**Background**

Makers of face masks, packaging and small plastic goods need a lot code or logo on each piece. Heat from an ordinary marking laser scorches these materials. Operators lay the pieces down by hand, at any angle, and lose time lining them up. They need a floor-standing UV laser marking machine with a conveyor, run by one person standing.

**Goals**

- A 3 W UV laser writes at up to 7 m/s over at least 110 x 110 mm.
- Pieces are up to 120 mm wide and from flat to 90 mm high. The operator changes from one height to another without tools, in under a minute.
- Each mark lies within 0.5 mm of its place on the piece, whatever the piece's angle.
- The belt runs at up to 24 m/min with 10 kg spread on it. At least 700 mm of belt is open on each side of the marking field.
- The belt lies 800 to 1,000 mm above the floor.
- Screen and keyboard belong to the machine. The keyboard's place carries 5 kg and goes out of the way.

**Constraints**

- 200 machines a year.
- At most 2,150 mm wide, 1,250 mm deep with the keyboard in use, and 1,600 mm high, with everything that stands out at the back; at most 180 kg in all.
- A hand may lean with 200 N on either end of the conveyor or on the marking head, and push the screen with 100 N.
- 220 V, 50 Hz; about 600 W, cooling apart.
- Indoor workshop with dust and loose fibres. Optics exposed to it must be easy to clean.
- The machine is a class 4 laser product to IEC 60825-1, used in a guarded area. After an emergency stop or a power cut nothing may restart by itself.
- Whoever opens the machine to reach its computer must not be able to touch mains terminals.

The designer's answer:

**What the marks and the hands ask for**

Three things set the machine: a 110 mm field that stays in focus over 90 mm of work height, marks that follow pieces lying at any angle, and a long belt that people lean on. The worst loads come from hands: 200 N at the belt's end and 200 N on the marking head.

**Raise the laser, keep the belt still**

Either the belt or the laser must move for focus. A lifting conveyor would change the operator's working height by 90 mm, and its guides would carry the hand at the belt's end: 200 N x 0.96 m = 192 N m. The laser, head and camera weigh about 20 kg with their carriage and stay compact, so they ride on a column behind the belt.

The belt stops for each mark. Marking on the move would need an encoder and a camera upstream. With a stop, a photoelectric sensor sees the piece, the belt feeds a set way, and the camera corrects what is left.

**A lens long enough for a camera underneath**

A camera beside the lens looks at a slant. Set 100 mm off the axis at 272 mm, it misplaces a piece by 0.37 mm for each millimetre of height error, most of the 0.5 mm allowed. So the camera looks down the beam's own axis by way of a 45 degree plate that passes UV and mirrors visible light.

That box and its four bar lights reach 230 mm below the lens. A 163 mm lens focuses too close for them. A 254 mm lens works at 272 mm and leaves 42 mm between lights and focal plane at every height. With 7 degrees of mirror swing it covers 2 x 254 x 0.244 = 124 mm.

**Mirrors and beam path**

A 10 mm beam meeting a mirror at 45 + 7 degrees covers 10 / cos 52 = 16.2 mm, so the mirrors are 16.5 mm wide. Writing at 7 m/s takes 7 / (2 x 0.254) = 13.8 rad/s, or 790 deg/s; the galvanometers give 1,230. A 1.1 g mirror has 2.5e-8 kg m2. Reaching that speed in 0.2 ms takes 1.7 mN m for the mirror alone, against 15 rated.

The source stands on two milled risers. The beam expander has 2 mm of play all round in its mount, where six screws centre and square it. A turned tube lines up housing, adapter and head and keeps dust out. A silica window closes the camera box; two clamps release it from below for cleaning.

**Column and hand lift**

A handwheel turns a Tr16 x 4 screw in a bronze nut. Its lead angle of 5 degrees is below the friction angle of about 9, so it holds without a brake. Lifting 196 N takes 196 x 7 mm x tan 14 = 0.34 N m, or 10 N at the 34 mm crank. From bare belt to the top stop is 102 mm, 26 turns. A star knob locks the screw. The screw's 12 mm end carries the handwheel 20 mm above the laser cover's highest position. Close above the column, the crank would pass 12 mm from the cover, which is tight for knuckles when the laser is set for tall work. At the grip, 10 N bend that end with 10 x 165 mm / 170 mm3 = 10 N/mm2.

Two size 15 profile rails inside the column carry the tilt. Weight and a hand on the camera tube's far end give 196 x 0.144 + 200 x 0.365 = 101 N m, 51 on each block. Their forward offsets add (196 x 0.04 + 200 x 0.262) / 2 = 30 N m of twist to each. Blocks that bear 100 N m of pitching, and about as much twist, take this with little to spare, 0.51 + 0.30 = 0.81 of their rating, since each rail has only one.

Column, cover strip and carriage are sawn from their own extrusions. The rail and block seats are milled, each pair in one clamping so that the rails run parallel.

**A conveyor that overhangs its stand**

Floor legs at the belt's ends would stiffen it, but an uneven floor would then move the belt against the lens. Instead two 30 x 60 slotted rails, 1,700 mm long, stand on four posts close to the field and overhang. A hand at the tail bends them by 200 x 963³ / (3 x 70,000 x 510,000) = 1.7 mm if both share it, up to twice that on one side, and only while it leans. One rail alone would see 200 x 963 / 8,500 = 23 N/mm2; 6063-T6 yields at 170.

The belt slides on a 2.5 mm stainless bed carried by both rails, which keeps thin work flat. The load, half the belt and 0.3 friction (assumed) give 31 N, and the return run 2 N. Starting 11.3 kg at 2 m/s2 adds 23 N. Together that is 56 N x 21 mm = 1.2 N m. A NEMA 23 stepper of 1.9 N m through 16 and 24 teeth gives 2.8 peak and 1.4 rated. The motor hangs below the belt, clear of the work. Crowned rollers and two M8 jack screws track and tension the belt.

**Cabinet, table and drawer**

At 200 a year, laser-cut and folded 1.5 and 2 mm steel needs no dies of its own. The body is welded, then powder-coated. A tube frame above it holds the keyboard drawer and a 12 mm aluminium table; a cross beam runs under the column. The monitor arm is 5 mm steel, 125 mm high: 100 N at the screen's far edge x 432 mm / 475 mm3 beside the arm's screws = 91 N/mm2, against 235 at yield.

Optical parts are milled where a face sets the beam and mostly laser-cut or sawn elsewhere. The belt guard is printed in nylon, since 200 a year do not fill a mould.

**Supply, stops and cables**

The laser, computer, supplies, camera, lights, galvanometers and a floor-standing chiller are bought. Both emergency stops lie in series with the main contactor's coil. The contactor holds itself through its own contact, so a stop or power cut drops laser, mirrors and belt until someone presses start. A no-volt release switch with two sockets comes with the machine and feeds its plug and the chiller's. The machine's 600 W take 2.7 A and the chiller's plug carries at most 10, together 12.7 A, so the switch is rated 16 A and needs a 16 A wall socket. A second contactor feeds the laser behind key, chiller contact and remote interlock. A vented partition separates the mains terminals from the computer's door. Behind the shelf, a welded 1.5 mm steel cover closes the way up to them, in the hollow corner posts too. The computer's seven cables lie in notches in its back edge, at most 7.5 mm wide. The fan still draws through the partition's slots and the shelf's opening.

Cables rise through the table in slack loops to the back of the laser housing, enough for 125 mm of lift. Two 12 mm hoses go over the table's back edge to the chiller.

**Assembly and service**

The order is body and electrics, frame, drawer and table, column, conveyor, laser with head, then camera unit and hoses. Two dowels put the camera unit back in place after a lens change. The rear panel unscrews to reach the electrics. The belt opens at its lace.

**Check against the brief**

- Field: met, 124 x 124 mm by calculation.
- Laser: a 3 W source is fitted; power at the belt is to be tested.
- Writing speed: met by calculation.
- Work height: met for focus, from the bare belt to 102 mm. Missed for feeding flat pieces: the part sensor looks across 3.5 mm above the belt, over anything flatter. One that looks down on the belt's full width from above the tallest piece, upstream of the lights, must take its place, and the controller must remember a piece that passes it before the last has stopped; which kind of sensor tells thin or dark pieces from the belt is to be tested. Width: met, 130 mm with the side guide set back.
- Height change: met, no tools and 26 turns, about half a minute at one turn a second.
- Mark within 0.5 mm: to be tested.
- Belt speed and 10 kg: met by calculation; 24 m/min takes 273 rev/min of the motor, and the load 1.2 N m of the 1.4 rated at the roller; friction is to be tested.
- Open belt: met, 807 mm from the field to the roller at the shorter side, 716 of it clear of the lights; the camera hangs about 200 mm above part of it. Belt height: met, 906.5 mm.
- Drawer: met; its slides are rated at 20 kg.
- Size: met, about 1,920 wide, 1,110 deep over the hoses and 1,471 high over the handwheel.
- Mass: met, 143 kg plus 18 for the chiller, 161 of 180, which leaves 19 for its water and the no-volt release switch.
- Leaning: to be tested. Guides, rails and monitor arm hold by calculation; the camera unit's screws and the stand's brackets are not worked out, and must be before release. At the belt's end a hand tips the machine with 140 N m against about 370 from the weight.
- Power: about 600 W, to be measured.
- Cleaning: met for the window. Gaps of 1 mm round the field lens and the camera's lens may let dust into the camera box, which is to be tested; if they do, a soft ring must close each.
- No restart: met. The contactors keep laser, mirrors and belt off. The cabinet's fan would come back with the mains, as computer, screen and chiller might, so both plugs go into the no-volt release switch, which keeps them off until someone presses it.
- Mains behind the door: met. The partition's 5 mm slots and the cover's notches stop a finger. So does the 10 mm gap between the shelf's opening and the electrical plate above it, as a test finger is 12 mm thick. Without the cover, 55 mm would stay open between shelf and rear panel, about 600 mm in from the door, and a long arm could reach the mains inlet's terminals there.
- IEC 60825-1: key, emission lamp and interlock socket are fitted. The beam stop or attenuator that class 4 also needs isn't in the model yet: a shutter must be added in the beam's path. The assessment is still to be done.

Three weak spots remain. The lower stop keeps the lights 20 mm above an empty belt, but does not protect a tall piece. Nothing checks that the operator set the right height. Both stay open: a position sensor on the lift must be added, so that the controller holds belt and laser while the height doesn't suit the piece. The beam is open, so the guarded area is essential: its door switch must be wired to the interlock socket, and anyone inside must wear goggles for 355 nm.

To the buyer: the model that follows doesn't have the new part sensor, the shutter or the lift's position sensor yet. It can't be released until trials have settled which kind of part sensor to use and all three are fitted. The no-volt release switch isn't in the model or its parts list either, and must be ordered and packed with each machine.

design.py (build123d, millimetres) builds the pieces and their assembly, and ends with product, the parts list, where each made piece names the folder of its shop programs. Its other words: bodies: what moves as one, the first standing still; joins: how the copies of a body hold; joints: a tree, each at 0 in the pose drawn; after: joints that move first; holds_by: the pair that keeps a setting, or hand, or load; loose: taken away before the rest moves; stops: copies that meet at the end of a range; couples: gears, screws, belts and cables; cables: drawn only; order: each copy with the way it comes from, and how far; show: about six seconds of the product at work; comes_out: pulls right out; beside: lies by the product; bends: pressed aside as the other moves; carries: the load of its use; yearly: how many are made in a year; spec: the ratings, loads, sizes and flows of such a product; drives: what moves each axis; tools: tool points with their payload; unit: two parts of one bought reducer or screw. Part 1 of 5:

FILE: design.py
"""UV laser marker with camera and belt conveyor."""
import math
from functools import cache
from itertools import pairwise
from typing import NamedTuple

from build123d import *


# ---------------------------------------------------------------- standards
UP, DOWN, LEFT, RIGHT, FRONT, BACK = (0, 0, 1), (0, 0, -1), (-1, 0, 0), (1, 0, 0), (0, -1, 0), (0, 1, 0)
SIDES = (-1, 1)
CORNERS = [(i, j) for i in SIDES for j in SIDES]
PITCH = {3: 0.5, 4: 0.7, 5: 0.8, 6: 1, 8: 1.25, 12: 1.75}
CLEARANCE = {3: 3.4, 4: 4.5, 5: 5.5, 6: 6.6, 8: 9}
CAP_HEAD = {3: 5.5, 4: 7, 5: 8.5, 6: 10, 8: 13}
BUTTON_HEAD = {3: 5.7, 4: 7.6, 5: 9.5, 6: 10.5}
HEX_KEY, CAP_KEY = {3: 2, 4: 2.5, 5: 3, 6: 4, 8: 5}, {3: 2.5, 4: 3, 5: 4, 6: 5, 8: 6}
CAP, BUTTON, SUNK, GRUB = "ISO4762", "ISO7380", "ISO10642", "ISO4026"
LEAD_IN = 0.5  # chamfer at the mouth of every seat
BEARING_BORE, BEARING_D, BEARING_W, BEARING_RING, BEARING_RELIEF = 12, 28, 8, 17.1, 20  # 6001
BEARING_SEAT, JOURNAL = BEARING_D + 0.02, BEARING_BORE + 0.01  # H7 for the standing ring, k5 for the turning one
END_PLAY = 0.5  # at each end of a shaft or rod between sawn members
WASHER_T = 1.6  # M6
DOWEL_D, DOWEL_L, DOWEL_SLIP = 4, 16, 4.1  # pressed into a roller block, and a slip fit in its plate, so that any plate goes on any block
CLINCH_HOLE, CLINCH_BODY = {4: 5.4, 5: 6.4, 6: 8.7}, {4: (7.9, 2), 5: (8.7, 2), 6: (11, 4)}

# ---------------------------------------------------------------- cabinet
SHEET, HEAVY = 1.5, 2
BODY_W, BODY_D, BODY_Z, DECK_Z = 624, 740, 85, 623
POST_W, RECESS, OPENING = 50, 44.5, 499
WALL_X, FACE_Y = BODY_W / 2 - SHEET, 325
RIM = 18
BASE_Z = BODY_Z + RIM
SHELF_Z, SHELF_D, SHELF_OPENING = 400, 540, (380, 340)
PARTITION_IN, PARTITION_VENT_Z, DOOR_LEAD, DRIVER_HOLE = 5, 130, (190, 20), 11
GAP_LAP, COMPUTER_WAYS = 12, {-120: 6, -29: 4, 0: 4, 20: 6, 40: 4, 60: 3, 70: 3}  # where the computer's cables pass behind the shelf, and their diameters
VENT_W, VENT_L, VENT_PITCH, VENT_Z, VENTS = 5, 60, 14, 220, (24, 2)  # air inlets in the sides
FOOT_X, FOOT_Y, FOOT_D, FOOT_H, FOOT_STUD, FOOT_BLOCK, FOOT_BLOCK_T = 283, 298, 90, 36, 90, 40, 12
DOOR_W, DOOR_H, DOOR_T, DOOR_Z = 494, 517.5, 25, BASE_Z + 1
PIVOT_IN, PIVOT_D, BUSH_D, WELD_NUT = 15, 5, 7, 5  # hidden pins
PIVOT = (DOOR_W / 2 - PIVOT_IN, PIVOT_IN - FACE_Y)
DOOR_SWING = 94
STAY_R, STAY_W, STAY_T, STAY_SLOT, STAY_ANGLE, STAY_ROOT = 160, 48, 3, 12, 170, 10  # the stay stops the door 2 degrees before the post
WINDOW_W, WINDOW_H, WINDOW_R, WINDOW_Z, WINDOW_LAP, WINDOW_T = 275, 280, 18, 355, 10, 3
LATCH_X, LATCH_Z, LATCH_DROP, LATCH_W, LATCH_H, LATCH_BARREL, LATCH_SCREW = -201, 365, 7, 24, 82, 19, 32
STRIKE_H, STRIKE_L, STRIKE_T, STRIKE_FOOT = 240, 72, 3, 25
BUMPER_D, BUMPER_H, BUMPER_SQUEEZE, BUMPER_Z, CAM_RAMP = 10, 3, 0.5, 100, (6, 2)
STRIKE_DEEP = DOOR_T + BUMPER_H - BUMPER_SQUEEZE
LATCH_T, LATCH_PLUG, CAM_DEEP, CAM_T, CAM_L = 5, 14, STRIKE_DEEP + STRIKE_T, 3, 52
REAR_W, REAR_LIP, REAR_SCREW_X = 492, 24, (-200, 0, 200)
FAN_S, FAN_T, FAN_P, FAN_SLOT, FAN_SLOT_PITCH = 120, 25, 105, 5, 9
INLET_CUT, INLET_SCREW, SOCKET_D, BUTTON_D = (27.5, 47.5), 20, 16, 22
SOCKETS = {"chiller": (10, 400, 3), "pedal": (45, 400, 2), "remote": (10, 440, 4)}  # across, up, pins: no plug fits another's socket
BUTTON_Y, BUTTON_Z = {"start button": -190, "laser button": -130, "key": -70}, 600
CONTACTS_L, CONTACTS_PITCH = 45, 14
COMPUTER, COMPUTER_FEET = (330, 350, 100), (130, 140)

# ---------------------------------------------------------------- blue frame, table, drawer
FRAME_W, FRAME_Z, FRAME_H, FRAME_REAR = 642, DECK_Z + HEAVY, 120, 385
TUBE_W, TUBE_R, BEAM_H, MID_BEAM_Y = 30, 4, 40, -5
FRAME_FRONT, FRAME_IN = -BODY_D / 2, FRAME_W - 2 * TUBE_W
SIDE_L = FRAME_REAR - FRAME_FRONT - 2 * HEAVY
BOW_APEX, BOW_ANGLE, BOW_R, BOW_CORNER = -436, 8.5, 2050, 5  # the curved front, in plan
TABLE_T, TABLE_LIP = 12, 4
TABLE_Z = FRAME_Z + FRAME_H + TABLE_T
CORNER_X, CORNER_Y, CAP_D, CAP_H, CAP_EDGE, VENT_HOLE = 303, 340, 36, 4, 1.5, 8.5
DECK_SCREW_Y = (290, 250)  # left and right
RIVET_NUT_D, RIVET_NUT_L, RIVET_NUT_NECK = {4: 6.1, 5: 7.1}, 10, 4.5  # as set
GROMMET_D, GROMMETS = 60, ((-20, 280), (200, 170))
DRAWER_OUT, DRAWER_Z, DRAWER_H, DRAWER_BACK, TRAY_D, TRAY_H = 245, 630, 73, FRAME_FRONT - 1, 350, 70
SLIDE_L, SLIDE_H, SLIDE_T, SLIDE_STEEL, SLIDE_INNER, SLIDE_FRONT = 350, 35, 10, 1.2, 26.6, -368
SLIDE_FIXED, SLIDE_MOVING, SLIDE_BALL_Y = (37, 165, 325), (35, 175, 315), (SLIDE_H + SLIDE_INNER - 2 * SLIDE_STEEL) / 4
TRAY_W = FRAME_IN - 2 * SLIDE_T
PULL_W, PULL_H, PULL_RIM, PULL_CAP, PULL_SCREW, PULL_Z, PULL_DEEP = 112, 42, 4, 9, 40, 665, 42.5
KEYBOARD = (440, 135, 16)

# ---------------------------------------------------------------- stand and conveyor
BEAM_X, BEAM_Y = -91, -267  # where the laser comes down on the belt
STAND_X, WORK_L, WORK_W, WORK_T, GRID, GRID_N = -127, 315, 250, 15, 25, (12, 10)
PROFILE, SLOT_W, SLOT_LIP, SLOT_ROOM, SLOT_DEEP, SLOT_FLOOR, CORE = 30, 8.2, 2.1, 16.5, 9, 8.6, 6.8  # slot 8, series 30
UPRIGHT_X, UPRIGHT_H, ANGLE_L, ANGLE_W, ANGLE_T, ANGLE_HOLES = 80, 70, 58, 28, 4.5, (17.5, 42.5)
CONVEYOR_X, RAIL_L, RAIL_H, RAIL_Y = -22, 1700, 60, 87.5
RAIL_IN, RAIL_OUT = RAIL_Y - PROFILE / 2, RAIL_Y + PROFILE / 2
SLOT_Z = (PROFILE / 2, RAIL_H - PROFILE / 2)
CROSS_X, ROD_X = (-790, -539, 539, 790), (-790, -523, 523, 790)
CROSS_W, CROSS_H, ROD_H, ROD_EDGE = 20, 35, 8, 2  # beside the returning belt they leave 4, which takes no finger
BED_T, BED_W, BED_L, BED_SCREW_Y = 2.5, 155, 1824, 45
BELT_W, BELT_T = 140, 2
ROLLER_X, ROLLER_D, ROLLER_L, ROLLER_BORE, CROWN, CROWN_L = 938, 40, 142, 32, 0.2, 40
ROLLER_Z = RAIL_H + BED_T - ROLLER_D / 2
PLUG_D, PLUG_L, PLUG_PRESS, SHOULDER_D, JOURNAL_END, SHAFT_HOLE = 34, 14, 0.05, 16, 96, 14
BLOCK_H, BLOCK_X, BLOCK_SCREW_X, DOWEL_Z = 44, 866, (874, 898), 11
PLATE_X, PLATE_L, PLATE_T, PLATE_SCREW_X = 806, 108, 6, (814, 844)
NUT_BAR_L, NUT_BAR_PITCH = 45, PLATE_SCREW_X[1] - PLATE_SCREW_X[0]  # still grips when the tail is jacked 11 out
MOTOR_LEAD_D, LEAD_CLIP, LEAD_CLIP_X = 6, (20, 20, 1.5), (-410, -560, -700)
JACK_L, JACK_HEAD, JACK_NUT = 30, 5.3, 4  # tension screws
MOTOR_S, MOTOR_L, MOTOR_P, MOTOR_PILOT, MOTOR_SHAFT, MOTOR_OUT, MOTOR_FLANGE = 56.4, 76, 47.14, 38.1, 8, 21, 5  # NEMA 23
MOTOR_PLATE_T, MOTOR_ANGLE, MOTOR_SLIDE = 4, -53, 4
TOOTH_PITCH, BIG_TEETH, SMALL_TEETH, BELT_TEETH, CENTRES, TOOTHED_W = 5, 24, 16, 52, 79.75, 9  # HTD 5M
PULLEY_HUB, PULLEY_FACE, PULLEY_FLANGE, PULLEY_GAP = 8, 11, 1.5, 1
PULLEY_L = PULLEY_HUB + PULLEY_FACE + 2 * PULLEY_FLANGE
PULLEY_Y = RAIL_OUT + MOTOR_PLATE_T + PULLEY_GAP
KEY_W, KEY_L, KEYWAY = 4, 16, 2.5  # DIN 6885
GUARD_R, GUARD_H, GUARD_WALL, GUARD_POSTS = (24, 42), 26, 2, ((34, 0), (106, 20))
MASK, MASK_X, MASK_Y = (155, 105, 6), (82, 261, 422), -262
FENCE_X, FENCE_L, FENCE_H, FENCE_FROM, FENCE_TO, FENCE_SCREW_X, FENCE_SLOT = 672, 298, 22, -14.5, 69.5, 70, (-3, 43)  # the side guide, from the front rail's slot
SPACER_D, SPACER_H = 18, 6
SENSOR_X, SENSOR, SENSOR_HOLES, SENSOR_PLATE_L, SENSOR_PLATE_SCREW = 12, (31, 20, 11), 25.4, 70, 26
STOP_X, STOP_OUT, STOP_Z = {"table stop": 332, "end stop": -630}, 60, -40  # by the operator and by the drive, behind the belt
STOP_BOX, STOP_BASE_H, STOP_WALL, STOP_FIX, GLAND_L, SIGNAL_D = (68, 68, 53), 27, 2.5, (54, 40), 18, 4
BRACKET_W, BRACKET_T, BRACKET_TOP, BRACKET_SCREW_X = 110, 3, 25, 44

# ---------------------------------------------------------------- column, from the lead screw's axis and the table
COLUMN_X, COLUMN_Y, COLUMN_L, END_T = 58, -5, 514, 12
COLUMN_FROM, COLUMN_TO, COLUMN_HALF, COLUMN_WALL, COLUMN_BOSS, COLUMN_RIB = -18, 34, 65, 4, 12, 8
COVER_X, COVER_EDGE, COVER_WEB = -36, 8, 4
PORT_X, PORT_Y, GROOVE_X, GROOVE_W, GROOVE_DEEP = (-12, 28), 59, (2, 12, 22), 2, 1
FOOT_FROM, FOOT_TO, FOOT_HALF, FOOT_SCREW_X, FOOT_SCREW_Y = -88, 42, 95, (-72, 26), 80
TOP_Z = END_T + COLUMN_L
GUIDE_X, GUIDE_Y, GUIDE_Z, GUIDE_L, GUIDE_PAD, GUIDE_SEAT = 26, 33, 275, 480, 24, 1
GUIDE_S, GUIDE_WAIST, GUIDE_PITCH, GUIDE_SINK, GUIDE_TOP, GUIDE_GAP = 15, 11, 60, 5.3, 28, 4.3  # profile rail 15
GUIDE_BLOCK, GUIDE_STEEL_L, GUIDE_BOLTS, GUIDE_THREAD, GUIDE_SEAT_W = (61.4, 34), 39.4, 26, 5, GUIDE_S + 0.1
LIFT_DOWN, LOWER_STOP, LOWER_STOP_SCREW = 95, (40, 10, 60), (-3, (10, 50))  # the lights stay 20 above the belt
LEAD_D, LEAD, LEAD_NECK, LEAD_TOP, LEAD_NUT_D, LEAD_FLANGE, LEAD_FLANGE_T, LEAD_SCREW_X = 16, 4, 15, 664, 24, 44, 8, 17
THRUST_BORE, THRUST_D, THRUST_H, THRUST_SEAT = 10, 24, 9, 6  # 51100
CARRIAGE_Z, CARRIAGE_H, CARRIAGE_TO, CARRIAGE_HALF, NUT_BOSS, WING, WING_GAP, EAR = 381, 81, 24, 51, 15, 8, 1, 12
EAR_X, EAR_Y = COVER_X - WING_GAP, COLUMN_HALF + WING_GAP
LOCK_H, LOCK_FROM, LOCK_HALF, LOCK_SCREW_Y, KNOB_Z, KNOB_STUD, KNOB_GAP = 34, -16, 24, 19, 502, 40, 0.5
BACKPLATE_T, LEDGE_T, LEDGE_L, LEDGE_W, LEDGE_SLOT = 12, 10, 196, 200, 20
GUSSET_L, GUSSET_H, GUSSET_TIP, GUSSET_T, GUSSET_Y = 104, 43, 14, 10, 45
WHEEL_D, WHEEL_Z, WHEEL_HUB, WHEEL_RIM, CRANK_R, CRANK_D, CRANK_H = 84, 643, 11, 18, 34, 16, 42  # above the laser cover at its highest
SCALE_X, SCALE_W, SCALE_L, SCALE_T, SCALE_Z, TICK_PITCH = -10, 12, 470, 0.8, 35, 5
MONITOR, MONITOR_MID, MONITOR_BEZEL, SCREEN_GAP, VESA = (426, 40, 248), (311, 60, 1035), 17, 1.2, 75
ARM_T, ARM_H, ARM_Z, ARM_FROM, ARM_SCREW_Y, ARM_SCREW_Z = 5, 125, 1062, -25, (-10, 35), 45

# ---------------------------------------------------------------- laser housing, from the middle of its underside
LASER_X, LASER_W, LASER_L, LASER_H, LASER_FLOOR, LASER_END = -86, 180, 480, 131, 15, 12
LASER_IN, COVER_PLAY = LASER_W - 2 * SHEET, 1  # the end plates leave the cover room for its bends and its powder
SOURCE, SOURCE_Y, RISER_H, RISER_W, RISER_L, RISER_PITCH, SOURCE_SCREW_X = (120, 290, 68), 40, 40, 25, 120, 240, 45
EXPANDER_D, EXPANDER_L, EXPANDER_FRONT, POINTER_SCREW = 30, 80, 40, 20
MOUNT_Y, MOUNT_L, MOUNT_FLATS, MOUNT_STEM, MOUNT_BORE, MOUNT_RING = -168, 36, 48, 28, 34, 12  # two rings of three screws shift the expander 2 each way and tilt it
LAMP = (60, -190)  # the emission lamp, a 16 mm panel lamp
PILOT_LAMP_D = 16  # barrel's thread
PILOT_LAMP_HEAD = 18  # bezel diameter
PILOT_LAMP_HEADH = 2  # bezel height
PILOT_LAMP_LENS = 10.5  # lens diameter
PILOT_LAMP_DOME = 1.8  # lens stands above the bezel by
PILOT_LAMP_BARREL = 26  # barrel length behind the bezel
PILOT_LAMP_AF = 19  # nut across flats
PILOT_LAMP_NUT = 2.5  # nut thickness
PILOT_LAMP_PANEL = 2  # panel thickness that the nut is drawn for
PILOT_LAMP_WIRE = 1.6  # lead diameter, over the insulation
ADAPTER_W, ADAPTER_L, ADAPTER_H, ADAPTER_DROP, BOLT_X, BOLT_Z = 70, 32, 83, 57, 22, 18
BEAM_TUBE_D, BEAM_TUBE_IN, BEAM_HOLE = 30, 6, 20
BEAM_TUBE_FIT, BEAM_TUBE_L, FITTING_L = BEAM_TUBE_D - 0.04, ADAPTER_L + 2 * BEAM_TUBE_IN - 0.2, 20
HOSE_X, HOSE_Z, HOSE_HOLE, TRUNK_X, TRUNK_HOLE, LEAD_HOLE = (25, 52), 75, 16, -45, 36, 14
CAMERA_LEAD, CAMERA_HOLE = (-70, 35), 22  # passes a USB-A plug, 16 x 8

# ---------------------------------------------------------------- scan head, from the lens axis and its underside
HEAD_FROM, HEAD_TO, HEAD_FRONT, HEAD_BACK, HEAD_H, HEAD_SEAM = -51, 46, -60, 55, 86, 38
HEAD_FLOOR, HEAD_WALL, HEAD_SKIN, HEAD_REAR, FACE_T = 8, 8, 3, 12, 2.5
HEAD_W, HEAD_MID = HEAD_TO - HEAD_FROM, (HEAD_TO + HEAD_FROM) / 2
WALL_SCREW_X = (HEAD_FROM + HEAD_WALL / 2, HEAD_TO - HEAD_WALL / 2)
MIRROR_Z, MIRROR_GAP, MIRROR_OUT, MIRROR, MIRROR_CORNER, SCAN = 29, 14, 16, (16.5, 1.5, 24), 5, 10  # for a scanner aperture of 10
GALVO_D, GALVO_GRIP, GALVO_L, GALVO_COLLAR, GALVO_SHAFT, MIRROR_CLAMP = 22, 24, 36, 26, 4, 6
GALVO_FROM, GALVO_TO, GALVO_WALL, GALVO_ARM = -22, 32, 14, 24
SERVO, SERVO_X, SERVO_Y, SERVO_SCREW = (19, 36, 62), -32.5, (-33, 7), (3, 12)
FINS, FINS_Y, FINS_Z, FINS_SUNK, FIN_COUNT = (4.5, 60, 24), -8, 20, 2, 7
RING_D, RING_H, RING_FLANGE, RING_SPIGOT, RING_HOLE, RING_PCD, LENS_THREAD = 85, 30, 8, 54, 48, 66, 79  # M79 x 1 field lens
RING_FIT, RING_LIP = RING_SPIGOT - 0.06, 3
SERVO_PORT_Z, LENS_GLASS, LENS_DROP = (21, 50), 60, 12
HEAD_LEAD, HEAD_SOCKET = (-42, 20), (-5, 72)
DSUB, DSUB_SHELL, DSUB_CUT, DSUB_POSTS, POST_H, HOOD_H = (39, 12.5, 1), (24.6, 8), (26.5, 11.5), 33.3, 5, 16  # D-sub 15
WORKING_DISTANCE, MARK = 272, 7  # of the 254 lens, which focuses from the belt to 100 above it; at MARK degrees the mirrors span the field of 124 x 124

# ---------------------------------------------------------------- camera unit and lights, from the beam and the box's underside
BOX_DROP, BOX_FROM, BOX_TO, BOX_HALF, BOX_H, BOX_SIDE, BOX_FLOOR, BOX_TOP = 119, -41, 42, 50, 87, 6, 5, 12
BOX_IN, FLOOR_FROM, TOP_FROM, TOP_HOLE = BOX_HALF - BOX_SIDE, -52, -125, 64
END_LEG, END_WEB, END_SCREW_X = 19, 3, 27.5
PANE, PANE_X, GLASS = (78, 82, 2), -1, (92, 75, 2)  # dust window and combiner
APERTURE, PANE_CLAMP, PANE_SCREW_X = 70, (40, 13), 10  # outside the field the black floor stops the beam
GASKET_T, GASKET_SQUEEZE = 1, 0.2  # on each side of the dust window
PANE_Z, PANE_RECESS = GASKET_T - GASKET_SQUEEZE, PANE[2] + 2 * (GASKET_T - GASKET_SQUEEZE)
GLASS_RAIL, GLASS_RAIL_MID, GLASS_RAIL_SCREW, GLASS_SHIFT = (50, 10, 15), (-20, 47), (-17, 3), 20  # the combiner's lower edge lies outside the field
CAMERA_S, CAMERA_L, CAMERA_IN, CAMERA_HOLES, LENS_D, LENS_L = 29, 28, 14, 20, 28, 40
HOLDER_S, HOLDER_L, HOLDER_SCREW, HOLDER_ROOM = 45, 51, 18.5, 31
SIGHT_L, SIGHT_H, SIGHT_WALL, LID_T, SIGHT_END = 175, 65, 3, 5, 10
SIGHT_FROM, CAMERA_Z = BOX_FROM - SIGHT_L, BOX_FLOOR + SIGHT_H / 2  # the camera's axis meets the beam's on the combiner
CHEEK = ((-128, 75), (-54, 75), (-54, 174), (-70, 174), (-70, 162), (-81, 155), (-81, 88), (-120, 88))
HANGER_PLATE_T, HANGER_PLATE_H = 22, 83
UNIT_DOWEL_D, UNIT_DOWEL_Y, UNIT_DOWEL_DEEP = 5, 30, DOWEL_L / 2 + 2  # the camera unit goes back on where it was
UNIT_SLOT = (8, UNIT_DOWEL_D + 0.04)  # the front dowel locates it in a hole, the rear one clocks it in this slot
HANGER_W, HANGER_T, HANGER_TOP, HANGER_L, HANGER_X, HANGER_SLOT, HANGER_SCREW_Z = 36, 4, 26, 101, 9, 57, (12, -62)
LEG_W, LEG_T, LEG_H, LEG_FOOT, LEG_SLOT, LEG_SCREW = 44, 3, 60, 28, 30, (12, 73)
LIGHTS_Z, LIGHTS_S, LIGHTS_T, LIGHTS_IN, LIGHTS_OUT = -112, 300, 4, 60, 96
BAR, BAR_R, BAR_Z, BAR_TILT = (156, 30, 20), 135, -135, 45
CLIP_L, CLIP_H, CLIP_R, CLIP_HOLE_PITCH, CLIP_SCREW = 50, 30, 123, (12, 9), (15, 90)

# ---------------------------------------------------------------- electrics, from the middle of their plate
PANEL, PANEL_T, PANEL_Y, STANDOFF, PANEL_SCREW = (460, 420), 4, 20, 10, (218, 200)
# length, width, height, terminal end, terminals, their pitch, thread, its depth, holes
LASER_SUPPLY = (215, 115, 30, 17, 9, 9.5, 4, 4.6, ((-75, -25), (-75, 25), (75, -25), (75, 25)))
DRIVE_SUPPLY = (159, 97, 30, 17, 7, 9.5, 3, 2.6, ((-58.5, -38.5), (-58.5, 38.5), (58.5, -38.5), (58.5, 38.5)))
SCANNER_SUPPLY = (99, 82, 30, 17, 6, 9.5, 3, 2.6, ((-37, -31), (-37, 31), (37, -31), (37, 31)))
LOGIC_SUPPLY = CONTROL_SUPPLY = (78, 51, 28, 14, 5, 7.62, 3, 2.6, ((-27.5, 0), (27.5, 0)))
FILTER, CONTACTOR, TERMINALS, DRIVER = (50, 45, 30), (45, 60, 70), (22, 146, 16), (76, 100, 34)
LUG, LUG_T = 7, 2
CONTROLLER, BOARD, BOARD_T, BOARD_HOLE, BOARD_EDGE = (130, 110), (140, 96), 1.6, 3.2, 5
CONTROLLER_PORTS, PORT_H = ((-55, -20), (-55, 20), (-25, 45), (0, 45), (25, 45), (55, 0), (0, -45)), 12  # 5 V, laser, scanner, interlock, stepper, USB, part sensor
FILTER_POLES, CONTACTOR_POLES = [(18 * i, 10 * j) for i, j in CORNERS], [(x, 22 * j) for j in SIDES for x in (-16.5, -5.5, 5.5, 16.5)]
TERMINAL_POLES, DRIVER_POLES = [(6 * i, 12 * (k - 5.5)) for k in range(12) for i in SIDES], [(-30, y) for y in (-35, -25, 0, 30)]
PLUG_PITCH, SPARE = {"VH": 3.96, "XH": 2.5, "PH": 2}, [None]  # JST
# series, middle, turn, and the lead on each pin: no two plugs have the same series and pin count, so none fits another's socket
BOARD_PLUGS = {"supply": ("VH", (-63, -10), 90, 2 * ["supply"]), "fan": ("XH", (-63, 12), 90, 2 * ["fan"]),
               "table stop": ("PH", (-52, 40), 0, 2 * ["table stop"] + SPARE), "end stop": ("PH", (-37, 40), 0, 2 * ["end stop"] + 2 * SPARE),
               "sockets": ("XH", (-7, 40), 0, 2 * ["chiller"] + 2 * ["remote"] + SPARE + 2 * ["pedal"]),
               "buttons": ("XH", (38, 40), 0, 2 * ["start button"] + 2 * ["laser button"] + 2 * ["key"]),
               "main contactor": ("XH", (-50, -40), 0, 4 * ["main contactor"]), "laser contactor": ("XH", (-31, -40), 0, 4 * ["laser contactor"] + SPARE),
               "lamp": ("PH", (-14, -40), 0, 2 * ["lamp"]), "controller": ("PH", (18, -40), 0, 2 * ["enable"] + 2 * ["start"] + 2 * ["part"]),
               "sensor": ("XH", (51, -40), 0, 3 * ["sensor"])}
STUD_D, STUD_L, STUD_FLANGE, LUG_L, EARTH_D = 5, 10, 1, 19, 3
# where each cable passes a grommet: across, along or up, and its diameter
TRUNK_WAYS = {"laser supply": (4, 7, 7), "laser control": (4, -7, 6), "scanner supply": (-9, 8, 5), "scanner control": (-12, 0, 5), "camera": (-9, -8, 4), "lamp": (13, 0, 3)}
HEAD_WAYS, HOSE_D = {"scanner supply": (0, 3, 5), "scanner control": (0, -3, 5)}, 12
DECK_WAYS = ({name: (x, -z, d) for name, (x, z, d) in TRUNK_WAYS.items()} | {"motor": (-18, -12, MOTOR_LEAD_D), "frame earth": (21, 0, 3),
                                                                               "end stop": (-8, -20, SIGNAL_D), "sensor": (12, -17, SIGNAL_D)},
             {"monitor mains": (-12, 8, 6), "video": (0, 12, 6), "monitor USB": (12, 8, 4), "keyboard": (-6, -16, 3), "mouse": (6, -16, 3), "adapter": (-14, -4, 5), "arm earth": (-2, -2, 3),
              "table stop": (14, -4, SIGNAL_D)})
DIMMER, DIMMER_MID, BRICK, BRICK_MID, BRICK_ANGLE = (198, 160, 20), (201, -50), (108, 26, 24), (114, -277), 32
MAINS_PLUG, MAINS_PINS = (36, 32, 38), ((0, 6, 0), (-8, -5, -30), (8, -5, 30))  # GB 1002, 10 A
CHILLER, CHILLER_MID, CHILLER_BAND, CHILLER_STILE, CHILLER_BEVEL, CHILLER_FEET = (280, 310, 419), (-828, -15), 168, 9, 72, 6

# ---------------------------------------------------------------- places
LOW, HANG = (Align.CENTER, Align.CENTER, Align.MIN), (Align.CENTER, Align.CENTER, Align.MAX)
FLOOR, HALF_TURN = Location(), Rot(0, 0, 180)


def seat(frame, point, way=UP, across=None):
    """The place at a point of a frame whose z points along way."""
    return frame * Plane(point, x_dir=across, z_dir=way).location


def spot(place, point=(0, 0, 0)):
    return tuple((place * Pos(point)).position)


def heading(place, way=UP):
    return tuple(round(v, 6) for v in Vector(spot(place, way)) - place.position)


SIDE_AT = [turn * Pos(BODY_W / 2, 0, BODY_Z) for turn in (HALF_TURN, FLOOR)]
BASE_AT, SHELF_AT = (Pos(0, 0, z) * Rot(180, 0, 0) for z in (BASE_Z, SHELF_Z))
DECK_AT, REAR_AT = Pos(0, 0, DECK_Z), Pos(0, FACE_Y, BODY_Z)
PARTITION_AT = Pos(0, PARTITION_IN - SHELF_D / 2, SHELF_Z)
DOOR_LEAD_AT = seat(PARTITION_AT, (DOOR_LEAD[0], 0, DOOR_LEAD[1]), FRONT)
FOOT_AT = [Pos(i * FOOT_X, j * FOOT_Y, 0) for i, j in CORNERS]
FOOT_BLOCK_Z = BASE_Z - HEAVY - FOOT_BLOCK_T
DOOR_AT = seat(FLOOR, (0, -FACE_Y, DOOR_Z + DOOR_H / 2), BACK, RIGHT)
WINDOW_AT = seat(FLOOR, (0, SHEET - FACE_Y, WINDOW_Z), BACK, RIGHT)
LATCH_AT = seat(FLOOR, (LATCH_X, -FACE_Y, LATCH_Z), FRONT, RIGHT)
STRIKE_AT = Pos(-WALL_X, STRIKE_DEEP - FACE_Y, LATCH_Z)
BUMPER_AT = [seat(FLOOR, ((SHEET - DOOR_W) / 2, STRIKE_DEEP - FACE_Y, LATCH_Z + j * BUMPER_Z), BACK) for j in SIDES]
STAY_AT = Pos(*PIVOT, DOOR_Z + SHEET)
BUSH_AT = [seat(FLOOR, (*PIVOT, BASE_Z), UP), seat(FLOOR, (*PIVOT, DECK_Z), DOWN)]
PIVOT_AT = [seat(FLOOR, (*PIVOT, DOOR_Z + SHEET), UP), seat(FLOOR, (*PIVOT, DOOR_Z + DOOR_H - SHEET), DOWN)]
FAN_AT = seat(REAR_AT, (130, 0, 445), FRONT, RIGHT)
INLET_AT = seat(REAR_AT, (-150, SHEET, 400), BACK, LEFT)
SOCKET_AT = {name: seat(REAR_AT, (x, 0, z), BACK, LEFT) for name, (x, z, _) in SOCKETS.items()}
BUTTON_AT = {name: seat(FLOOR, (BODY_W / 2, y, BUTTON_Z), RIGHT, BACK) for name, y in BUTTON_Y.items()}
COMPUTER_AT = Pos(0, PANEL_Y, BASE_Z)
FRAME_SIDE_AT = [Pos(s * (FRAME_W - TUBE_W) / 2, (FRAME_FRONT + FRAME_REAR) / 2, FRAME_Z + FRAME_H / 2) * Rot(0, 90 + 90 * s, 0) for s in SIDES]
FRAME_BEAM_AT = [Pos(0, y, FRAME_Z + FRAME_H - BEAM_H / 2) for y in (FRAME_FRONT + HEAVY + TUBE_W / 2, MID_BEAM_Y)]
FRAME_CAP_AT = [seat(FLOOR, (i * (FRAME_W - TUBE_W) / 2, y, FRAME_Z + FRAME_H / 2), FRONT, RIGHT) for y in (FRAME_FRONT + HEAVY, FRAME_REAR) for i in SIDES]
FASCIA_AT = Pos(0, 0, FRAME_Z + FRAME_H - BEAM_H)
TABLE_AT = Pos(0, 0, TABLE_Z - TABLE_T)
DECK_GROMMET_AT, TABLE_GROMMET_AT = ([Pos(x, y, z) for x, y in GROMMETS] for z in (FRAME_Z, TABLE_Z))
RIVET_NUT_AT = [Pos(i * CORNER_X, j * CORNER_Y, FRAME_Z + FRAME_H) for i, j in CORNERS]
DRAWER = Pos(0, -DRAWER_OUT, 0)
TRAY_AT, DRAWER_FRONT_AT = DRAWER * Pos(0, DRAWER_BACK + TRAY_D / 2, DRAWER_Z), DRAWER * Pos(0, 0, DRAWER_Z)
SLIDE_AT = [seat(FLOOR, (s * FRAME_IN / 2, SLIDE_FRONT, FRAME_Z + FRAME_H / 2), (-s, 0, 0), FRONT) for s in SIDES]
SLIDE_NUT_AT = [p * Pos(-x, 0, 0) for p in SLIDE_AT for x in SLIDE_FIXED]
TRAY_NUT_AT = [DRAWER * p * Pos(-x, 0, SLIDE_T + SHEET) for p in SLIDE_AT for x in SLIDE_MOVING]
PULL_AT = seat(DRAWER, (0, DRAWER_BACK - PULL_DEEP, PULL_Z), FRONT, RIGHT)
KEYBOARD_AT, MOUSE_AT = TRAY_AT * Pos(-55, 0, SHEET), TRAY_AT * Pos(220, 0, SHEET)

STAND = Pos(STAND_X, BEAM_Y, TABLE_Z)
CONVEYOR = Pos(CONVEYOR_X, BEAM_Y, TABLE_Z + WORK_T + UPRIGHT_H)
UPRIGHT_AT = [STAND * Pos(i * UPRIGHT_X, j * RAIL_Y, WORK_T) for i, j in CORNERS]
LOWER_ANGLE_AT = [seat(p, (i * PROFILE / 2, 0, 0), UP, (i, 0, 0)) for p, (i, j) in zip(UPRIGHT_AT, CORNERS)]
UPPER_ANGLE_AT = [seat(p, (-i * PROFILE / 2, 0, UPRIGHT_H), DOWN, (-i, 0, 0)) for p, (i, j) in zip(UPRIGHT_AT, CORNERS)]
RAIL_AT = [CONVEYOR * turn * Pos(0, -RAIL_Y, RAIL_H / 2) for turn in (FLOOR, HALF_TURN)]
CROSS_AT = [CONVEYOR * Pos(x, 0, RAIL_H - CROSS_H / 2) for x in CROSS_X]
RETURN_ROD_AT = [CONVEYOR * Pos(x, 0, SLOT_Z[0]) for x in ROD_X]
BED_AT = CONVEYOR * Pos(0, 0, RAIL_H)
BLOCK_AT = [seat(CONVEYOR, (i * ROLLER_X, j * RAIL_IN, ROLLER_Z), (0, j, 0), (i, 0, 0)) for i, j in CORNERS]
END_PLATE_AT = [seat(CONVEYOR, (i * (PLATE_X + PLATE_L / 2), j * (RAIL_OUT + PLATE_T / 2), RAIL_H / 2), (0, -i, 0), (i, 0, 0)) for i, j in CORNERS if (i, j) != (-1, 1)]
ROLLER_AT = [seat(CONVEYOR, (i * ROLLER_X, 0, ROLLER_Z), BACK, RIGHT) for i in SIDES]
DRIVE = seat(CONVEYOR, (-ROLLER_X, RAIL_OUT, ROLLER_Z), BACK, RIGHT) * Rot(0, 0, -MOTOR_ANGLE)  # x from the roller to the motor
MOTOR_AT = DRIVE * Pos(CENTRES, 0, 0) * Rot(0, 0, MOTOR_ANGLE)
BELT_LEAN = math.degrees(math.asin((BIG_TEETH - SMALL_TEETH) * TOOTH_PITCH / (2 * math.pi * CENTRES)))
BELT_RUN = CENTRES * math.cos(math.radians(BELT_LEAN))
BIG_TURN = Rot(0, 0, 90 - BELT_LEAN + 180 / BIG_TEETH)  # grooves and teeth in step
SMALL_TURN = Rot(0, 0, 90 - BELT_LEAN + 360 / SMALL_TEETH * (BELT_RUN / TOOTH_PITCH - 0.5))
BIG_PULLEY_AT = DRIVE * Pos(0, 0, PULLEY_Y - RAIL_OUT) * BIG_TURN
SMALL_PULLEY_AT = DRIVE * Pos(CENTRES, 0, PULLEY_Y - RAIL_OUT) * SMALL_TURN
ROLLER_END_AT = [p * Rot(90 - 90 * j, 0, 0) * Pos(0, 0, ROLLER_L / 2) for p, j in ((ROLLER_AT[0], -1), (ROLLER_AT[1], -1), (ROLLER_AT[1], 1))]
DRIVE_END_AT = BIG_PULLEY_AT * Pos(0, 0, ROLLER_L / 2 - PULLEY_Y)
KEY_Z = PULLEY_Y - ROLLER_L / 2 + KEY_L / 2 + 2
GUARD_AT = DRIVE * Pos(0, 0, MOTOR_PLATE_T)
JACK_AT = [seat(CONVEYOR, (RAIL_L / 2, j * RAIL_Y, SLOT_Z[1]), RIGHT) for j in SIDES]
DOWEL_AT = [seat(CONVEYOR, (i * x, j * (RAIL_OUT + PLATE_T), ROLLER_Z + s * DOWEL_Z), (0, j, 0)) for i, j in CORNERS for x in BLOCK_SCREW_X for s in SIDES]
LEAD_CLIP_AT = [seat(CONVEYOR, (x, RAIL_OUT, RAIL_H / 2), BACK, RIGHT) for x in LEAD_CLIP_X]
FENCE_AT, SENSOR_PLATE_AT = CONVEYOR * Pos(FENCE_X, -RAIL_Y, RAIL_H + SPACER_H), CONVEYOR * Pos(SENSOR_X, RAIL_Y, RAIL_H)
SPACER_AT, SENSOR_AT = [FENCE_AT * Pos(i * FENCE_SCREW_X, 0, -SPACER_H) for i in SIDES], SENSOR_PLATE_AT * Pos(0, 0, BED_T)
BRACKET_AT = [CONVEYOR * Pos(x, RAIL_OUT, STOP_Z) for x in STOP_X.values()]
STOP_AT = [p * Pos(0, STOP_OUT, 0) * turn for p, turn in zip(BRACKET_AT, (HALF_TURN, FLOOR))]  # x toward the cable
BELT_Z = TABLE_Z + WORK_T + UPRIGHT_H + RAIL_H + BED_T + BELT_T

COLUMN = Pos(COLUMN_X, COLUMN_Y, TABLE_Z)
COLUMN_AT, COLUMN_TOP_AT, LOCK_AT = (COLUMN * Pos(0, 0, z) for z in (END_T, TOP_Z, TOP_Z - LOCK_H))
CARRIAGE_AT, TOP_BEARING_AT = COLUMN * Pos(0, 0, CARRIAGE_Z), COLUMN_TOP_AT * Pos(0, 0, END_PLAY)
GUIDE_AT, GUIDE_BLOCK_AT = ([seat(COLUMN, (GUIDE_X, j * GUIDE_Y, z), LEFT, UP) for j in SIDES] for z in (GUIDE_Z, CARRIAGE_Z + CARRIAGE_H / 2))
LOWER_STOP_AT = COLUMN * Pos(0, COLUMN_HALF, CARRIAGE_Z - LIFT_DOWN)
BACKPLATE_AT = CARRIAGE_AT * Pos(EAR_X - BACKPLATE_T / 2, 0, 0)
LEDGE_AT = CARRIAGE_AT * Pos(EAR_X - LEDGE_L / 2, 0, CARRIAGE_H - LEDGE_T)
GUSSET_AT = [CARRIAGE_AT * Pos(EAR_X - BACKPLATE_T, j * GUSSET_Y, CARRIAGE_H - LEDGE_T) for j in SIDES]
WHEEL_AT = COLUMN * Pos(0, 0, WHEEL_Z)
KNOB_AT = seat(COLUMN, (LEAD_NECK / 2 + KNOB_GAP + KNOB_STUD, 0, KNOB_Z), RIGHT)
SCALE_AT = seat(COLUMN, (SCALE_X, -COLUMN_HALF, SCALE_Z + SCALE_L / 2), FRONT, RIGHT)
MONITOR_AT = seat(FLOOR, MONITOR_MID, FRONT, RIGHT)
ARM_AT = Pos(COLUMN_X + COLUMN_TO, MONITOR_MID[1] + MONITOR[1], ARM_Z)

LASER_Z = TABLE_Z + CARRIAGE_Z + CARRIAGE_H
LASER = Pos(LASER_X, BEAM_Y + HEAD_BACK + ADAPTER_L + LASER_L / 2, LASER_Z)
AXIS_X, AXIS_Z = BEAM_X + MIRROR_GAP - LASER_X, 103  # the beam in the housing
LASER_END_AT = [LASER * Pos(0, j * (LASER_L - LASER_END) / 2, LASER_FLOOR) for j in SIDES]
RISER_AT = [LASER * Pos(AXIS_X, SOURCE_Y + j * RISER_PITCH / 2, LASER_FLOOR) for j in SIDES]
SOURCE_AT, MOUNT_AT = LASER * Pos(AXIS_X, SOURCE_Y, LASER_FLOOR + RISER_H), LASER * Pos(AXIS_X, MOUNT_Y, LASER_FLOOR)
EXPANDER_AT, LAMP_AT = seat(LASER, (AXIS_X, MOUNT_Y, AXIS_Z), BACK, UP), LASER * Pos(*LAMP, LASER_H)
POINTER_AT = seat(LASER, (AXIS_X, LASER_END - LASER_L / 2, AXIS_Z), BACK, LEFT)
FITTING_AT = [seat(LASER, (x, SOURCE_Y + SOURCE[1] / 2, HOSE_Z), BACK) for x in HOSE_X]
SOURCE_PLUG_AT = seat(LASER, (TRUNK_X + 10, SOURCE_Y + SOURCE[1] / 2, HOSE_Z), BACK, RIGHT)
ADAPTER_AT = seat(LASER, (AXIS_X, -LASER_L / 2, AXIS_Z), FRONT, RIGHT)

HEAD = Pos(BEAM_X, BEAM_Y, LASER_Z + AXIS_Z - MIRROR_Z)
TRUNK_AT, HOSE_AT = seat(LASER, (TRUNK_X, LASER_L / 2, HOSE_Z), BACK, LEFT), [seat(LASER, (x, LASER_L / 2, HOSE_Z), BACK) for x in HOSE_X]
HEAD_LEAD_AT = seat(HEAD, (HEAD_LEAD[0], HEAD_BACK + ADAPTER_L, HEAD_LEAD[1]), FRONT, RIGHT)
HEAD_SOCKET_AT = seat(HEAD, (HEAD_SOCKET[0], HEAD_BACK, HEAD_SOCKET[1]), BACK, RIGHT)
HEAD_PLUG_AT, POST_AT = HEAD_SOCKET_AT * Pos(0, 0, DSUB[2] + POST_H), [HEAD_SOCKET_AT * Pos(i * DSUB_POSTS / 2, 0, DSUB[2]) for i in SIDES]
CAMERA_LEAD_AT = seat(LASER, (CAMERA_LEAD[0], -LASER_L / 2, CAMERA_LEAD[1]), FRONT)
HEAD_BACK_AT, HOOD_AT = HEAD * Pos(HEAD_MID, HEAD_BACK - HEAD_REAR / 2, 0), HEAD * Pos(0, 0, HEAD_SEAM)
HEAD_FACE_AT = seat(HEAD, (HEAD_MID, HEAD_FRONT + FACE_T, HEAD_SEAM / 2), FRONT, RIGHT)
GALVO_BLOCK_AT = HEAD * Pos(0, 0, HEAD_FLOOR)
GALVO_AT = [seat(HEAD, (MIRROR_GAP, 0, MIRROR_Z + MIRROR_OUT), DOWN, (1, 1, 0)), seat(HEAD, (0, -MIRROR_OUT, MIRROR_Z), BACK, (-1, 0, -1))]
GALVO_FACE = -MIRROR_OUT - GALVO_GRIP
SERVO_AT = [HEAD * Pos(SERVO_X, y, HEAD_FLOOR) for y in SERVO_Y]
FINS_AT = seat(HEAD, (HEAD_TO - FINS_SUNK, FINS_Y, FINS_Z), RIGHT, BACK)

VISION = HEAD * Pos(0, 0, -BOX_DROP)
BOX_SIDE_AT = [VISION * Pos(0, j * (BOX_HALF - BOX_SIDE / 2), BOX_FLOOR) for j in SIDES]
BOX_TOP_AT, BOX_END_AT = VISION * Pos(0, 0, BOX_H - BOX_TOP), VISION * Pos(BOX_TO, 0, BOX_FLOOR)
SLOPE = VISION * Pos(GLASS_RAIL_MID[0], 0, GLASS_RAIL_MID[1]) * Rot(0, 45, 0)  # x down the combiner
GLASS_RAIL_AT = [SLOPE * Pos(0, j * (BOX_IN - GLASS_RAIL[1] / 2), 0) for j in SIDES]
SIGHT_AT = VISION * Pos(BOX_FROM - SIGHT_L / 2, 0, CAMERA_Z)
LID_AT, SIGHT_END_AT = SIGHT_AT * Pos(0, 0, SIGHT_H / 2), SIGHT_AT * Pos((SIGHT_END - SIGHT_L) / 2, 0, 0)
HOLDER_AT = seat(VISION, (SIGHT_FROM, 0, CAMERA_Z), LEFT, BACK)
CAMERA_AT = HOLDER_AT * Pos(0, 0, HOLDER_L)
CHEEK_AT = [VISION * Pos(0, j * (BOX_HALF - BOX_SIDE / 2), 0) for j in SIDES]
HANGER_PLATE_AT = VISION * Pos(HEAD_FROM - HANGER_PLATE_T / 2, 0, BOX_H)
UNIT_DOWEL_AT = [HANGER_PLATE_AT * Pos(0, j * UNIT_DOWEL_Y, 0) for j in SIDES]
PANE_CLAMP_AT = [seat(VISION * turn, (0, BOX_SIDE / 2 - BOX_HALF, 0), DOWN, RIGHT) for turn in (FLOOR, HALF_TURN)]
HANGER_AT = [VISION * turn * Pos(0, -BOX_HALF, HANGER_TOP) for turn in (FLOOR, HALF_TURN)]
LEG_AT = [VISION * turn * Pos(0, -BOX_HALF - HANGER_T, LIGHTS_Z) for turn in (FLOOR, HALF_TURN)]
LIGHTS_AT = VISION * Pos(0, 0, LIGHTS_Z - LIGHTS_T)
QUARTERS = [VISION * Rot(0, 0, angle) for angle in (0, 90, 180, 270)]
BAR_AT = [q * Pos(0, -BAR_R, BAR_Z) * Rot(BAR_TILT, 0, 0) for q in QUARTERS]
CLIP_AT = [seat(q, (i * BAR[0] / 2, -CLIP_R, LIGHTS_Z - LIGHTS_T), UP, (i, 0, 0)) for q in QUARTERS for i in SIDES]
LIFT_UP = TOP_Z - LOCK_H - CARRIAGE_Z - CARRIAGE_H
FOCUS = BELT_Z + MASK[2] + WORKING_DISTANCE - spot(HEAD, (0, 0, -RING_H - LENS_DROP))[2]  # the lift that puts a mask's top in focus

ELECTRICS = Pos(0, PANEL_Y, SHELF_Z + STANDOFF + PANEL_T)
PANEL_AT = ELECTRICS * Pos(0, 0, -PANEL_T)
LASER_SUPPLY_AT, DRIVE_SUPPLY_AT = ELECTRICS * Pos(-105, -132, 0), ELECTRICS * Pos(-133, -15, 0)
SCANNER_SUPPLY_AT, LOGIC_SUPPLY_AT = ELECTRICS * Pos(-163, 85, 0), ELECTRICS * Pos(-173, 162, 0)
FILTER_AT, TERMINALS_AT, CONTROL_SUPPLY_AT = ELECTRICS * Pos(-75, 165, 0), ELECTRICS * Pos(20, 15, 0), ELECTRICS * Pos(85, 15, 0)
CONTACTOR_AT = [ELECTRICS * Pos(0, 160, 0), ELECTRICS * Pos(-40, 80, 0)]  # main and laser
DRIVER_AT = ELECTRICS * Pos(175, 15, 0)
CONTROLLER_AT, BOARD_AT = ELECTRICS * Pos(135, -130, STANDOFF), ELECTRICS * Pos(130, 140, STANDOFF)
EARTH_AT = {"Shelf": Pos(-75, 250, SHELF_Z), "Rear panel": seat(REAR_AT, (-80, 0, 400), FRONT, RIGHT), "Door": seat(FLOOR, (195, SHEET - FACE_Y, 480), BACK, DOWN),
            "Frame back": seat(FLOOR, (60, FRAME_REAR - TUBE_W, 690), FRONT, LEFT), "Monitor arm": seat(ARM_AT, (28, ARM_T, -40), BACK, LEFT)}
WIRE_CLIP_AT = EARTH_AT["Door"] * Pos(75, 0, 0) * Rot(0, 0, 180)  # the door's earth wire loops from here to the partition
DIMMER_AT, BRICK_AT = Pos(*DIMMER_MID, TABLE_Z), Pos(*BRICK_MID, TABLE_Z) * Rot(0, 0, BRICK_ANGLE)
CHILLER_AT = Pos(*CHILLER_MID, CHILLER_FEET)
CHILLER_PANEL_AT = seat(CHILLER_AT, (0, -CHILLER[1] / 2, 357), FRONT, RIGHT)
CHILLER_PLUG_AT = seat(CHILLER_AT, (-70, 290, MAINS_PLUG[1] / 2 - CHILLER_FEET), LEFT, BACK)
CHILLER_PORT_AT = [seat(CHILLER_AT, (x, CHILLER[1] / 2, 60), BACK) for x in (40, 80)]


def board_holes(size):
    return [(i * (size[0] / 2 - BOARD_EDGE), j * (size[1] / 2 - BOARD_EDGE)) for i, j in CORNERS]


def guide_holes():
    return [Pos((k + 0.5) * GUIDE_PITCH - GUIDE_L / 2, 0, GUIDE_S - GUIDE_SINK) for k in range(GUIDE_L // GUIDE_PITCH)]


# ---------------------------------------------------------------- screws: each seat is the face under a head
# Set screws, door pins, the cam and stay screws and the screws of conveyor drive and scan head go in with medium threadlocker.
class Screws(NamedTuple):
    name: str
    kind: str
    d: int
    length: int
    seats: list


REAR_SCREWS = Screws("Rear screw", BUTTON, 4, 8, [seat(REAR_AT, (x, SHEET, 7), BACK) for x in REAR_SCREW_X] + [seat(FLOOR, (x, FACE_Y + 15, DECK_Z - SHEET), DOWN) for x in REAR_SCREW_X])

FAN_SCREWS = Screws("Fan screw", BUTTON, 4, 35, [seat(FAN_AT, (i * FAN_P / 2, j * FAN_P / 2, -SHEET), DOWN) for i, j in CORNERS])
INLET_SCREWS = Screws("Inlet screw", SUNK, 3, 8, [seat(INLET_AT, (i * INLET_SCREW, 0, 3)) for i in SIDES])
COMPUTER_SCREWS = Screws("Computer screw", BUTTON, 4, 8, [seat(COMPUTER_AT, (i * COMPUTER_FEET[0], j * COMPUTER_FEET[1], -HEAVY), DOWN) for i, j in CORNERS])
LATCH_SCREWS = Screws("Latch screw", BUTTON, 3, 5, [seat(LATCH_AT, (0, j * LATCH_SCREW - LATCH_DROP, -SHEET), DOWN) for j in SIDES])
CAM_SCREWS = Screws("Cam screw", BUTTON, 5, 10, [seat(LATCH_AT, (0, 0, -CAM_DEEP - CAM_T), DOWN)])
STAY_SCREWS = Screws("Stay screw", CAP, 6, 8, [Pos(*PIVOT, BASE_Z) * Rot(0, 0, STAY_ANGLE) * Pos(STAY_R, 0, 0)])
DECK_SCREWS = Screws("Deck screw", BUTTON, 5, 8, [Pos(i * CORNER_X, j * y, FRAME_Z + HEAVY) for i, y in zip(SIDES, DECK_SCREW_Y) for j in SIDES])
TABLE_SCREWS = Screws("Table screw", SUNK, 5, 30, [seat(FLOOR, (i * CORNER_X, j * CORNER_Y, TABLE_Z + CAP_H)) for i, j in CORNERS])
SLIDE_SCREWS = Screws("Slide screw", BUTTON, 4, 12, [p * Pos(0, 0, SLIDE_STEEL) for p in SLIDE_NUT_AT])
TRAY_SCREWS = Screws("Tray screw", BUTTON, 4, 6, [seat(p, (0, 0, -SHEET - SLIDE_STEEL), DOWN) for p in TRAY_NUT_AT])
PULL_SCREWS = Screws("Pull screw", BUTTON, 4, 10, [seat(PULL_AT, (i * PULL_SCREW, 0, -PULL_DEEP - SHEET), DOWN) for i in SIDES])

WORK_SCREWS = Screws("Work plate screw", SUNK, 6, 25, [seat(STAND, (i * 4.5 * GRID, j * 1.5 * GRID, WORK_T)) for i, j in CORNERS])
ANGLE_FOOT_SCREWS = Screws("Angle foot screw", CAP, 6, 16, [p * Pos(u, 0, ANGLE_T) for p in LOWER_ANGLE_AT for u in ANGLE_HOLES])
LOWER_ANGLE_SCREWS = Screws("Lower angle screw", CAP, 6, 12, [seat(p, (ANGLE_T, 0, u), RIGHT, UP) for p in LOWER_ANGLE_AT for u in ANGLE_HOLES])
UPPER_ANGLE_SCREWS = Screws("Upper angle screw", CAP, 6, 12, [seat(p, (ANGLE_T, 0, u), RIGHT, UP) for p in UPPER_ANGLE_AT for u in ANGLE_HOLES])
RAIL_SCREWS = Screws("Rail screw", CAP, 6, 12, [p * Pos(u, 0, ANGLE_T) for p in UPPER_ANGLE_AT for u in ANGLE_HOLES])
CROSS_SCREWS = Screws("Cross screw", CAP, 5, 35, [seat(CONVEYOR, (x, j * (RAIL_OUT - SLOT_DEEP), SLOT_Z[1]), (0, j, 0)) for j in SIDES for x in CROSS_X])
ROD_SCREWS = Screws("Return rod screw", CAP, 5, 20, [seat(CONVEYOR, (x, j * (RAIL_OUT - SLOT_DEEP), SLOT_Z[0]), (0, j, 0)) for j in SIDES for x in ROD_X])
BED_SCREWS = Screws("Bed screw", SUNK, 3, 10, [seat(BED_AT, (x, j * BED_SCREW_Y, BED_T)) for x in CROSS_X for j in SIDES])
PLATE_FACE = {(i, j): RAIL_OUT + (MOTOR_PLATE_T if (i, j) == (-1, 1) else PLATE_T) for i, j in CORNERS}
PLATE_SCREWS = Screws("Plate screw", CAP, 6, 12, [seat(CONVEYOR, (i * x, j * y, z), (0, j, 0), RIGHT) for (i, j), y in PLATE_FACE.items() for x in PLATE_SCREW_X for z in SLOT_Z])
BLOCK_SCREWS = Screws("Block screw", CAP, 6, 16, [seat(CONVEYOR, (i * x, j * y, ROLLER_Z), (0, j, 0)) for (i, j), y in PLATE_FACE.items() for x in BLOCK_SCREW_X])
MOTOR_SCREWS = Screws("Motor screw", CAP, 5, 16, [seat(MOTOR_AT, (i * MOTOR_P / 2, j * MOTOR_P / 2, -MOTOR_FLANGE), DOWN) for i, j in CORNERS])
GUARD_SCREWS = Screws("Guard screw", CAP, 4, 30, [GUARD_AT * Pos(*p, GUARD_H) for p in GUARD_POSTS])
BIG_GRUBS = Screws("Roller pulley screw", GRUB, 5, 5, [seat(BIG_PULLEY_AT, (0, BEARING_BORE / 2 + 5, PULLEY_HUB / 2), BACK)])
SMALL_GRUBS = Screws("Motor pulley screw", GRUB, 4, 5, [seat(SMALL_PULLEY_AT, (0, MOTOR_SHAFT / 2 - 0.5 + 5, PULLEY_HUB / 2), BACK)])
FENCE_SCREWS = Screws("Side guide screw", BUTTON, 6, 16, [p * Pos(0, 0, SPACER_H + SHEET + WASHER_T) for p in SPACER_AT])
SENSOR_PLATE_SCREWS = Screws("Sensor plate screw", BUTTON, 6, 10, [SENSOR_AT * Pos(i * SENSOR_PLATE_SCREW, 0, 0) for i in SIDES])
SENSOR_SCREWS = Screws("Sensor screw", BUTTON, 3, 16, [SENSOR_AT * Pos(i * SENSOR_HOLES / 2, 0, SENSOR[2]) for i in SIDES])
BRACKET_SCREWS = Screws("Stop bracket screw", CAP, 6, 10, [seat(p, (i * BRACKET_SCREW_X, BRACKET_T, SLOT_Z[0] - STOP_Z), BACK, RIGHT) for p in BRACKET_AT for i in SIDES])
STOP_SCREWS = Screws("Stop box screw", BUTTON, 4, 8, [p * Pos(i * STOP_FIX[0] / 2, j * STOP_FIX[1] / 2, STOP_WALL) for p in STOP_AT for i, j in CORNERS])

COLUMN_ENDS = ((0, DOWN), (TOP_Z + END_T, UP))
FOOT_SCREWS = Screws("Column foot screw", CAP, 8, 25, [seat(COLUMN, (x, j * FOOT_SCREW_Y, END_T)) for x in FOOT_SCREW_X for j in SIDES])
COLUMN_SCREWS = Screws("Column screw", SUNK, 6, 30, [seat(COLUMN, (x, j * PORT_Y, z), way) for z, way in COLUMN_ENDS for x in PORT_X for j in SIDES])
STRIP_SCREWS = Screws("Strip screw", SUNK, 3, 20, [seat(COLUMN, (COVER_X + COVER_EDGE / 2, j * PORT_Y, z), way) for z, way in COLUMN_ENDS for j in SIDES])
LOCK_SCREWS = Screws("Lock block screw", CAP, 5, 25, [seat(COLUMN_TOP_AT, (0, j * LOCK_SCREW_Y, END_T)) for j in SIDES])
GUIDE_SCREWS = Screws("Guide rail screw", CAP, 4, 16, [p * hole for p in GUIDE_AT for hole in guide_holes()])
GUIDE_BLOCK_SCREWS = Screws("Guide block screw", CAP, 4, 25, [p * Pos(i * GUIDE_BOLTS / 2, j * GUIDE_BOLTS / 2, GUIDE_TOP + 21) for p in GUIDE_BLOCK_AT for i, j in CORNERS])
LOWER_STOP_SCREWS = Screws("Lower stop screw", CAP, 6, 20, [seat(LOWER_STOP_AT, (LOWER_STOP_SCREW[0], LOWER_STOP[1], -z), BACK) for z in LOWER_STOP_SCREW[1]])
LEAD_NUT_SCREWS = Screws("Lead nut screw", CAP, 4, 16, [seat(CARRIAGE_AT, (i * LEAD_SCREW_X, 0, -LEAD_FLANGE_T), DOWN) for i in SIDES])
WHEEL_GRUBS = Screws("Handwheel screw", GRUB, 5, 8, [seat(WHEEL_AT, (0, BEARING_BORE / 2 - 1 + 8, WHEEL_HUB / 2), BACK)])
EAR_SCREWS = Screws("Carriage screw", CAP, 6, 25, [seat(BACKPLATE_AT, (-BACKPLATE_T / 2, j * (EAR_Y + EAR / 2), z), LEFT) for j in SIDES for z in (10, 56)])
GUSSET_SCREWS = Screws("Gusset screw", SUNK, 5, 25, [seat(p, (BACKPLATE_T, 0, -z), RIGHT) for p in GUSSET_AT for z in (10, 28)])
LEDGE_SCREWS = Screws("Ledge screw", SUNK, 5, 20, [seat(p, (-x, 0, LEDGE_T)) for p in GUSSET_AT for x in (32, 76)]
                      + [seat(BACKPLATE_AT, (0, y, CARRIAGE_H)) for y in (-60, 0, 60)])
ARM_SCREWS = Screws("Arm screw", BUTTON, 5, 12, [seat(COLUMN, (COLUMN_TO + ARM_T, y, ARM_Z - TABLE_Z + j * ARM_SCREW_Z), RIGHT) for y in ARM_SCREW_Y for j in SIDES])
VESA_SCREWS = Screws("Monitor screw", BUTTON, 4, 12, [seat(MONITOR_AT, (i * VESA / 2, ARM_Z - MONITOR_MID[2] + j * VESA / 2, -MONITOR[1] - ARM_T), DOWN) for i, j in CORNERS])

LASER_SCREWS = Screws("Laser screw", CAP, 6, 20, [seat(FLOOR, (LASER_X + i * 62, COLUMN_Y + j * 75, LASER_Z - LEDGE_T - WASHER_T), DOWN) for i, j in CORNERS])
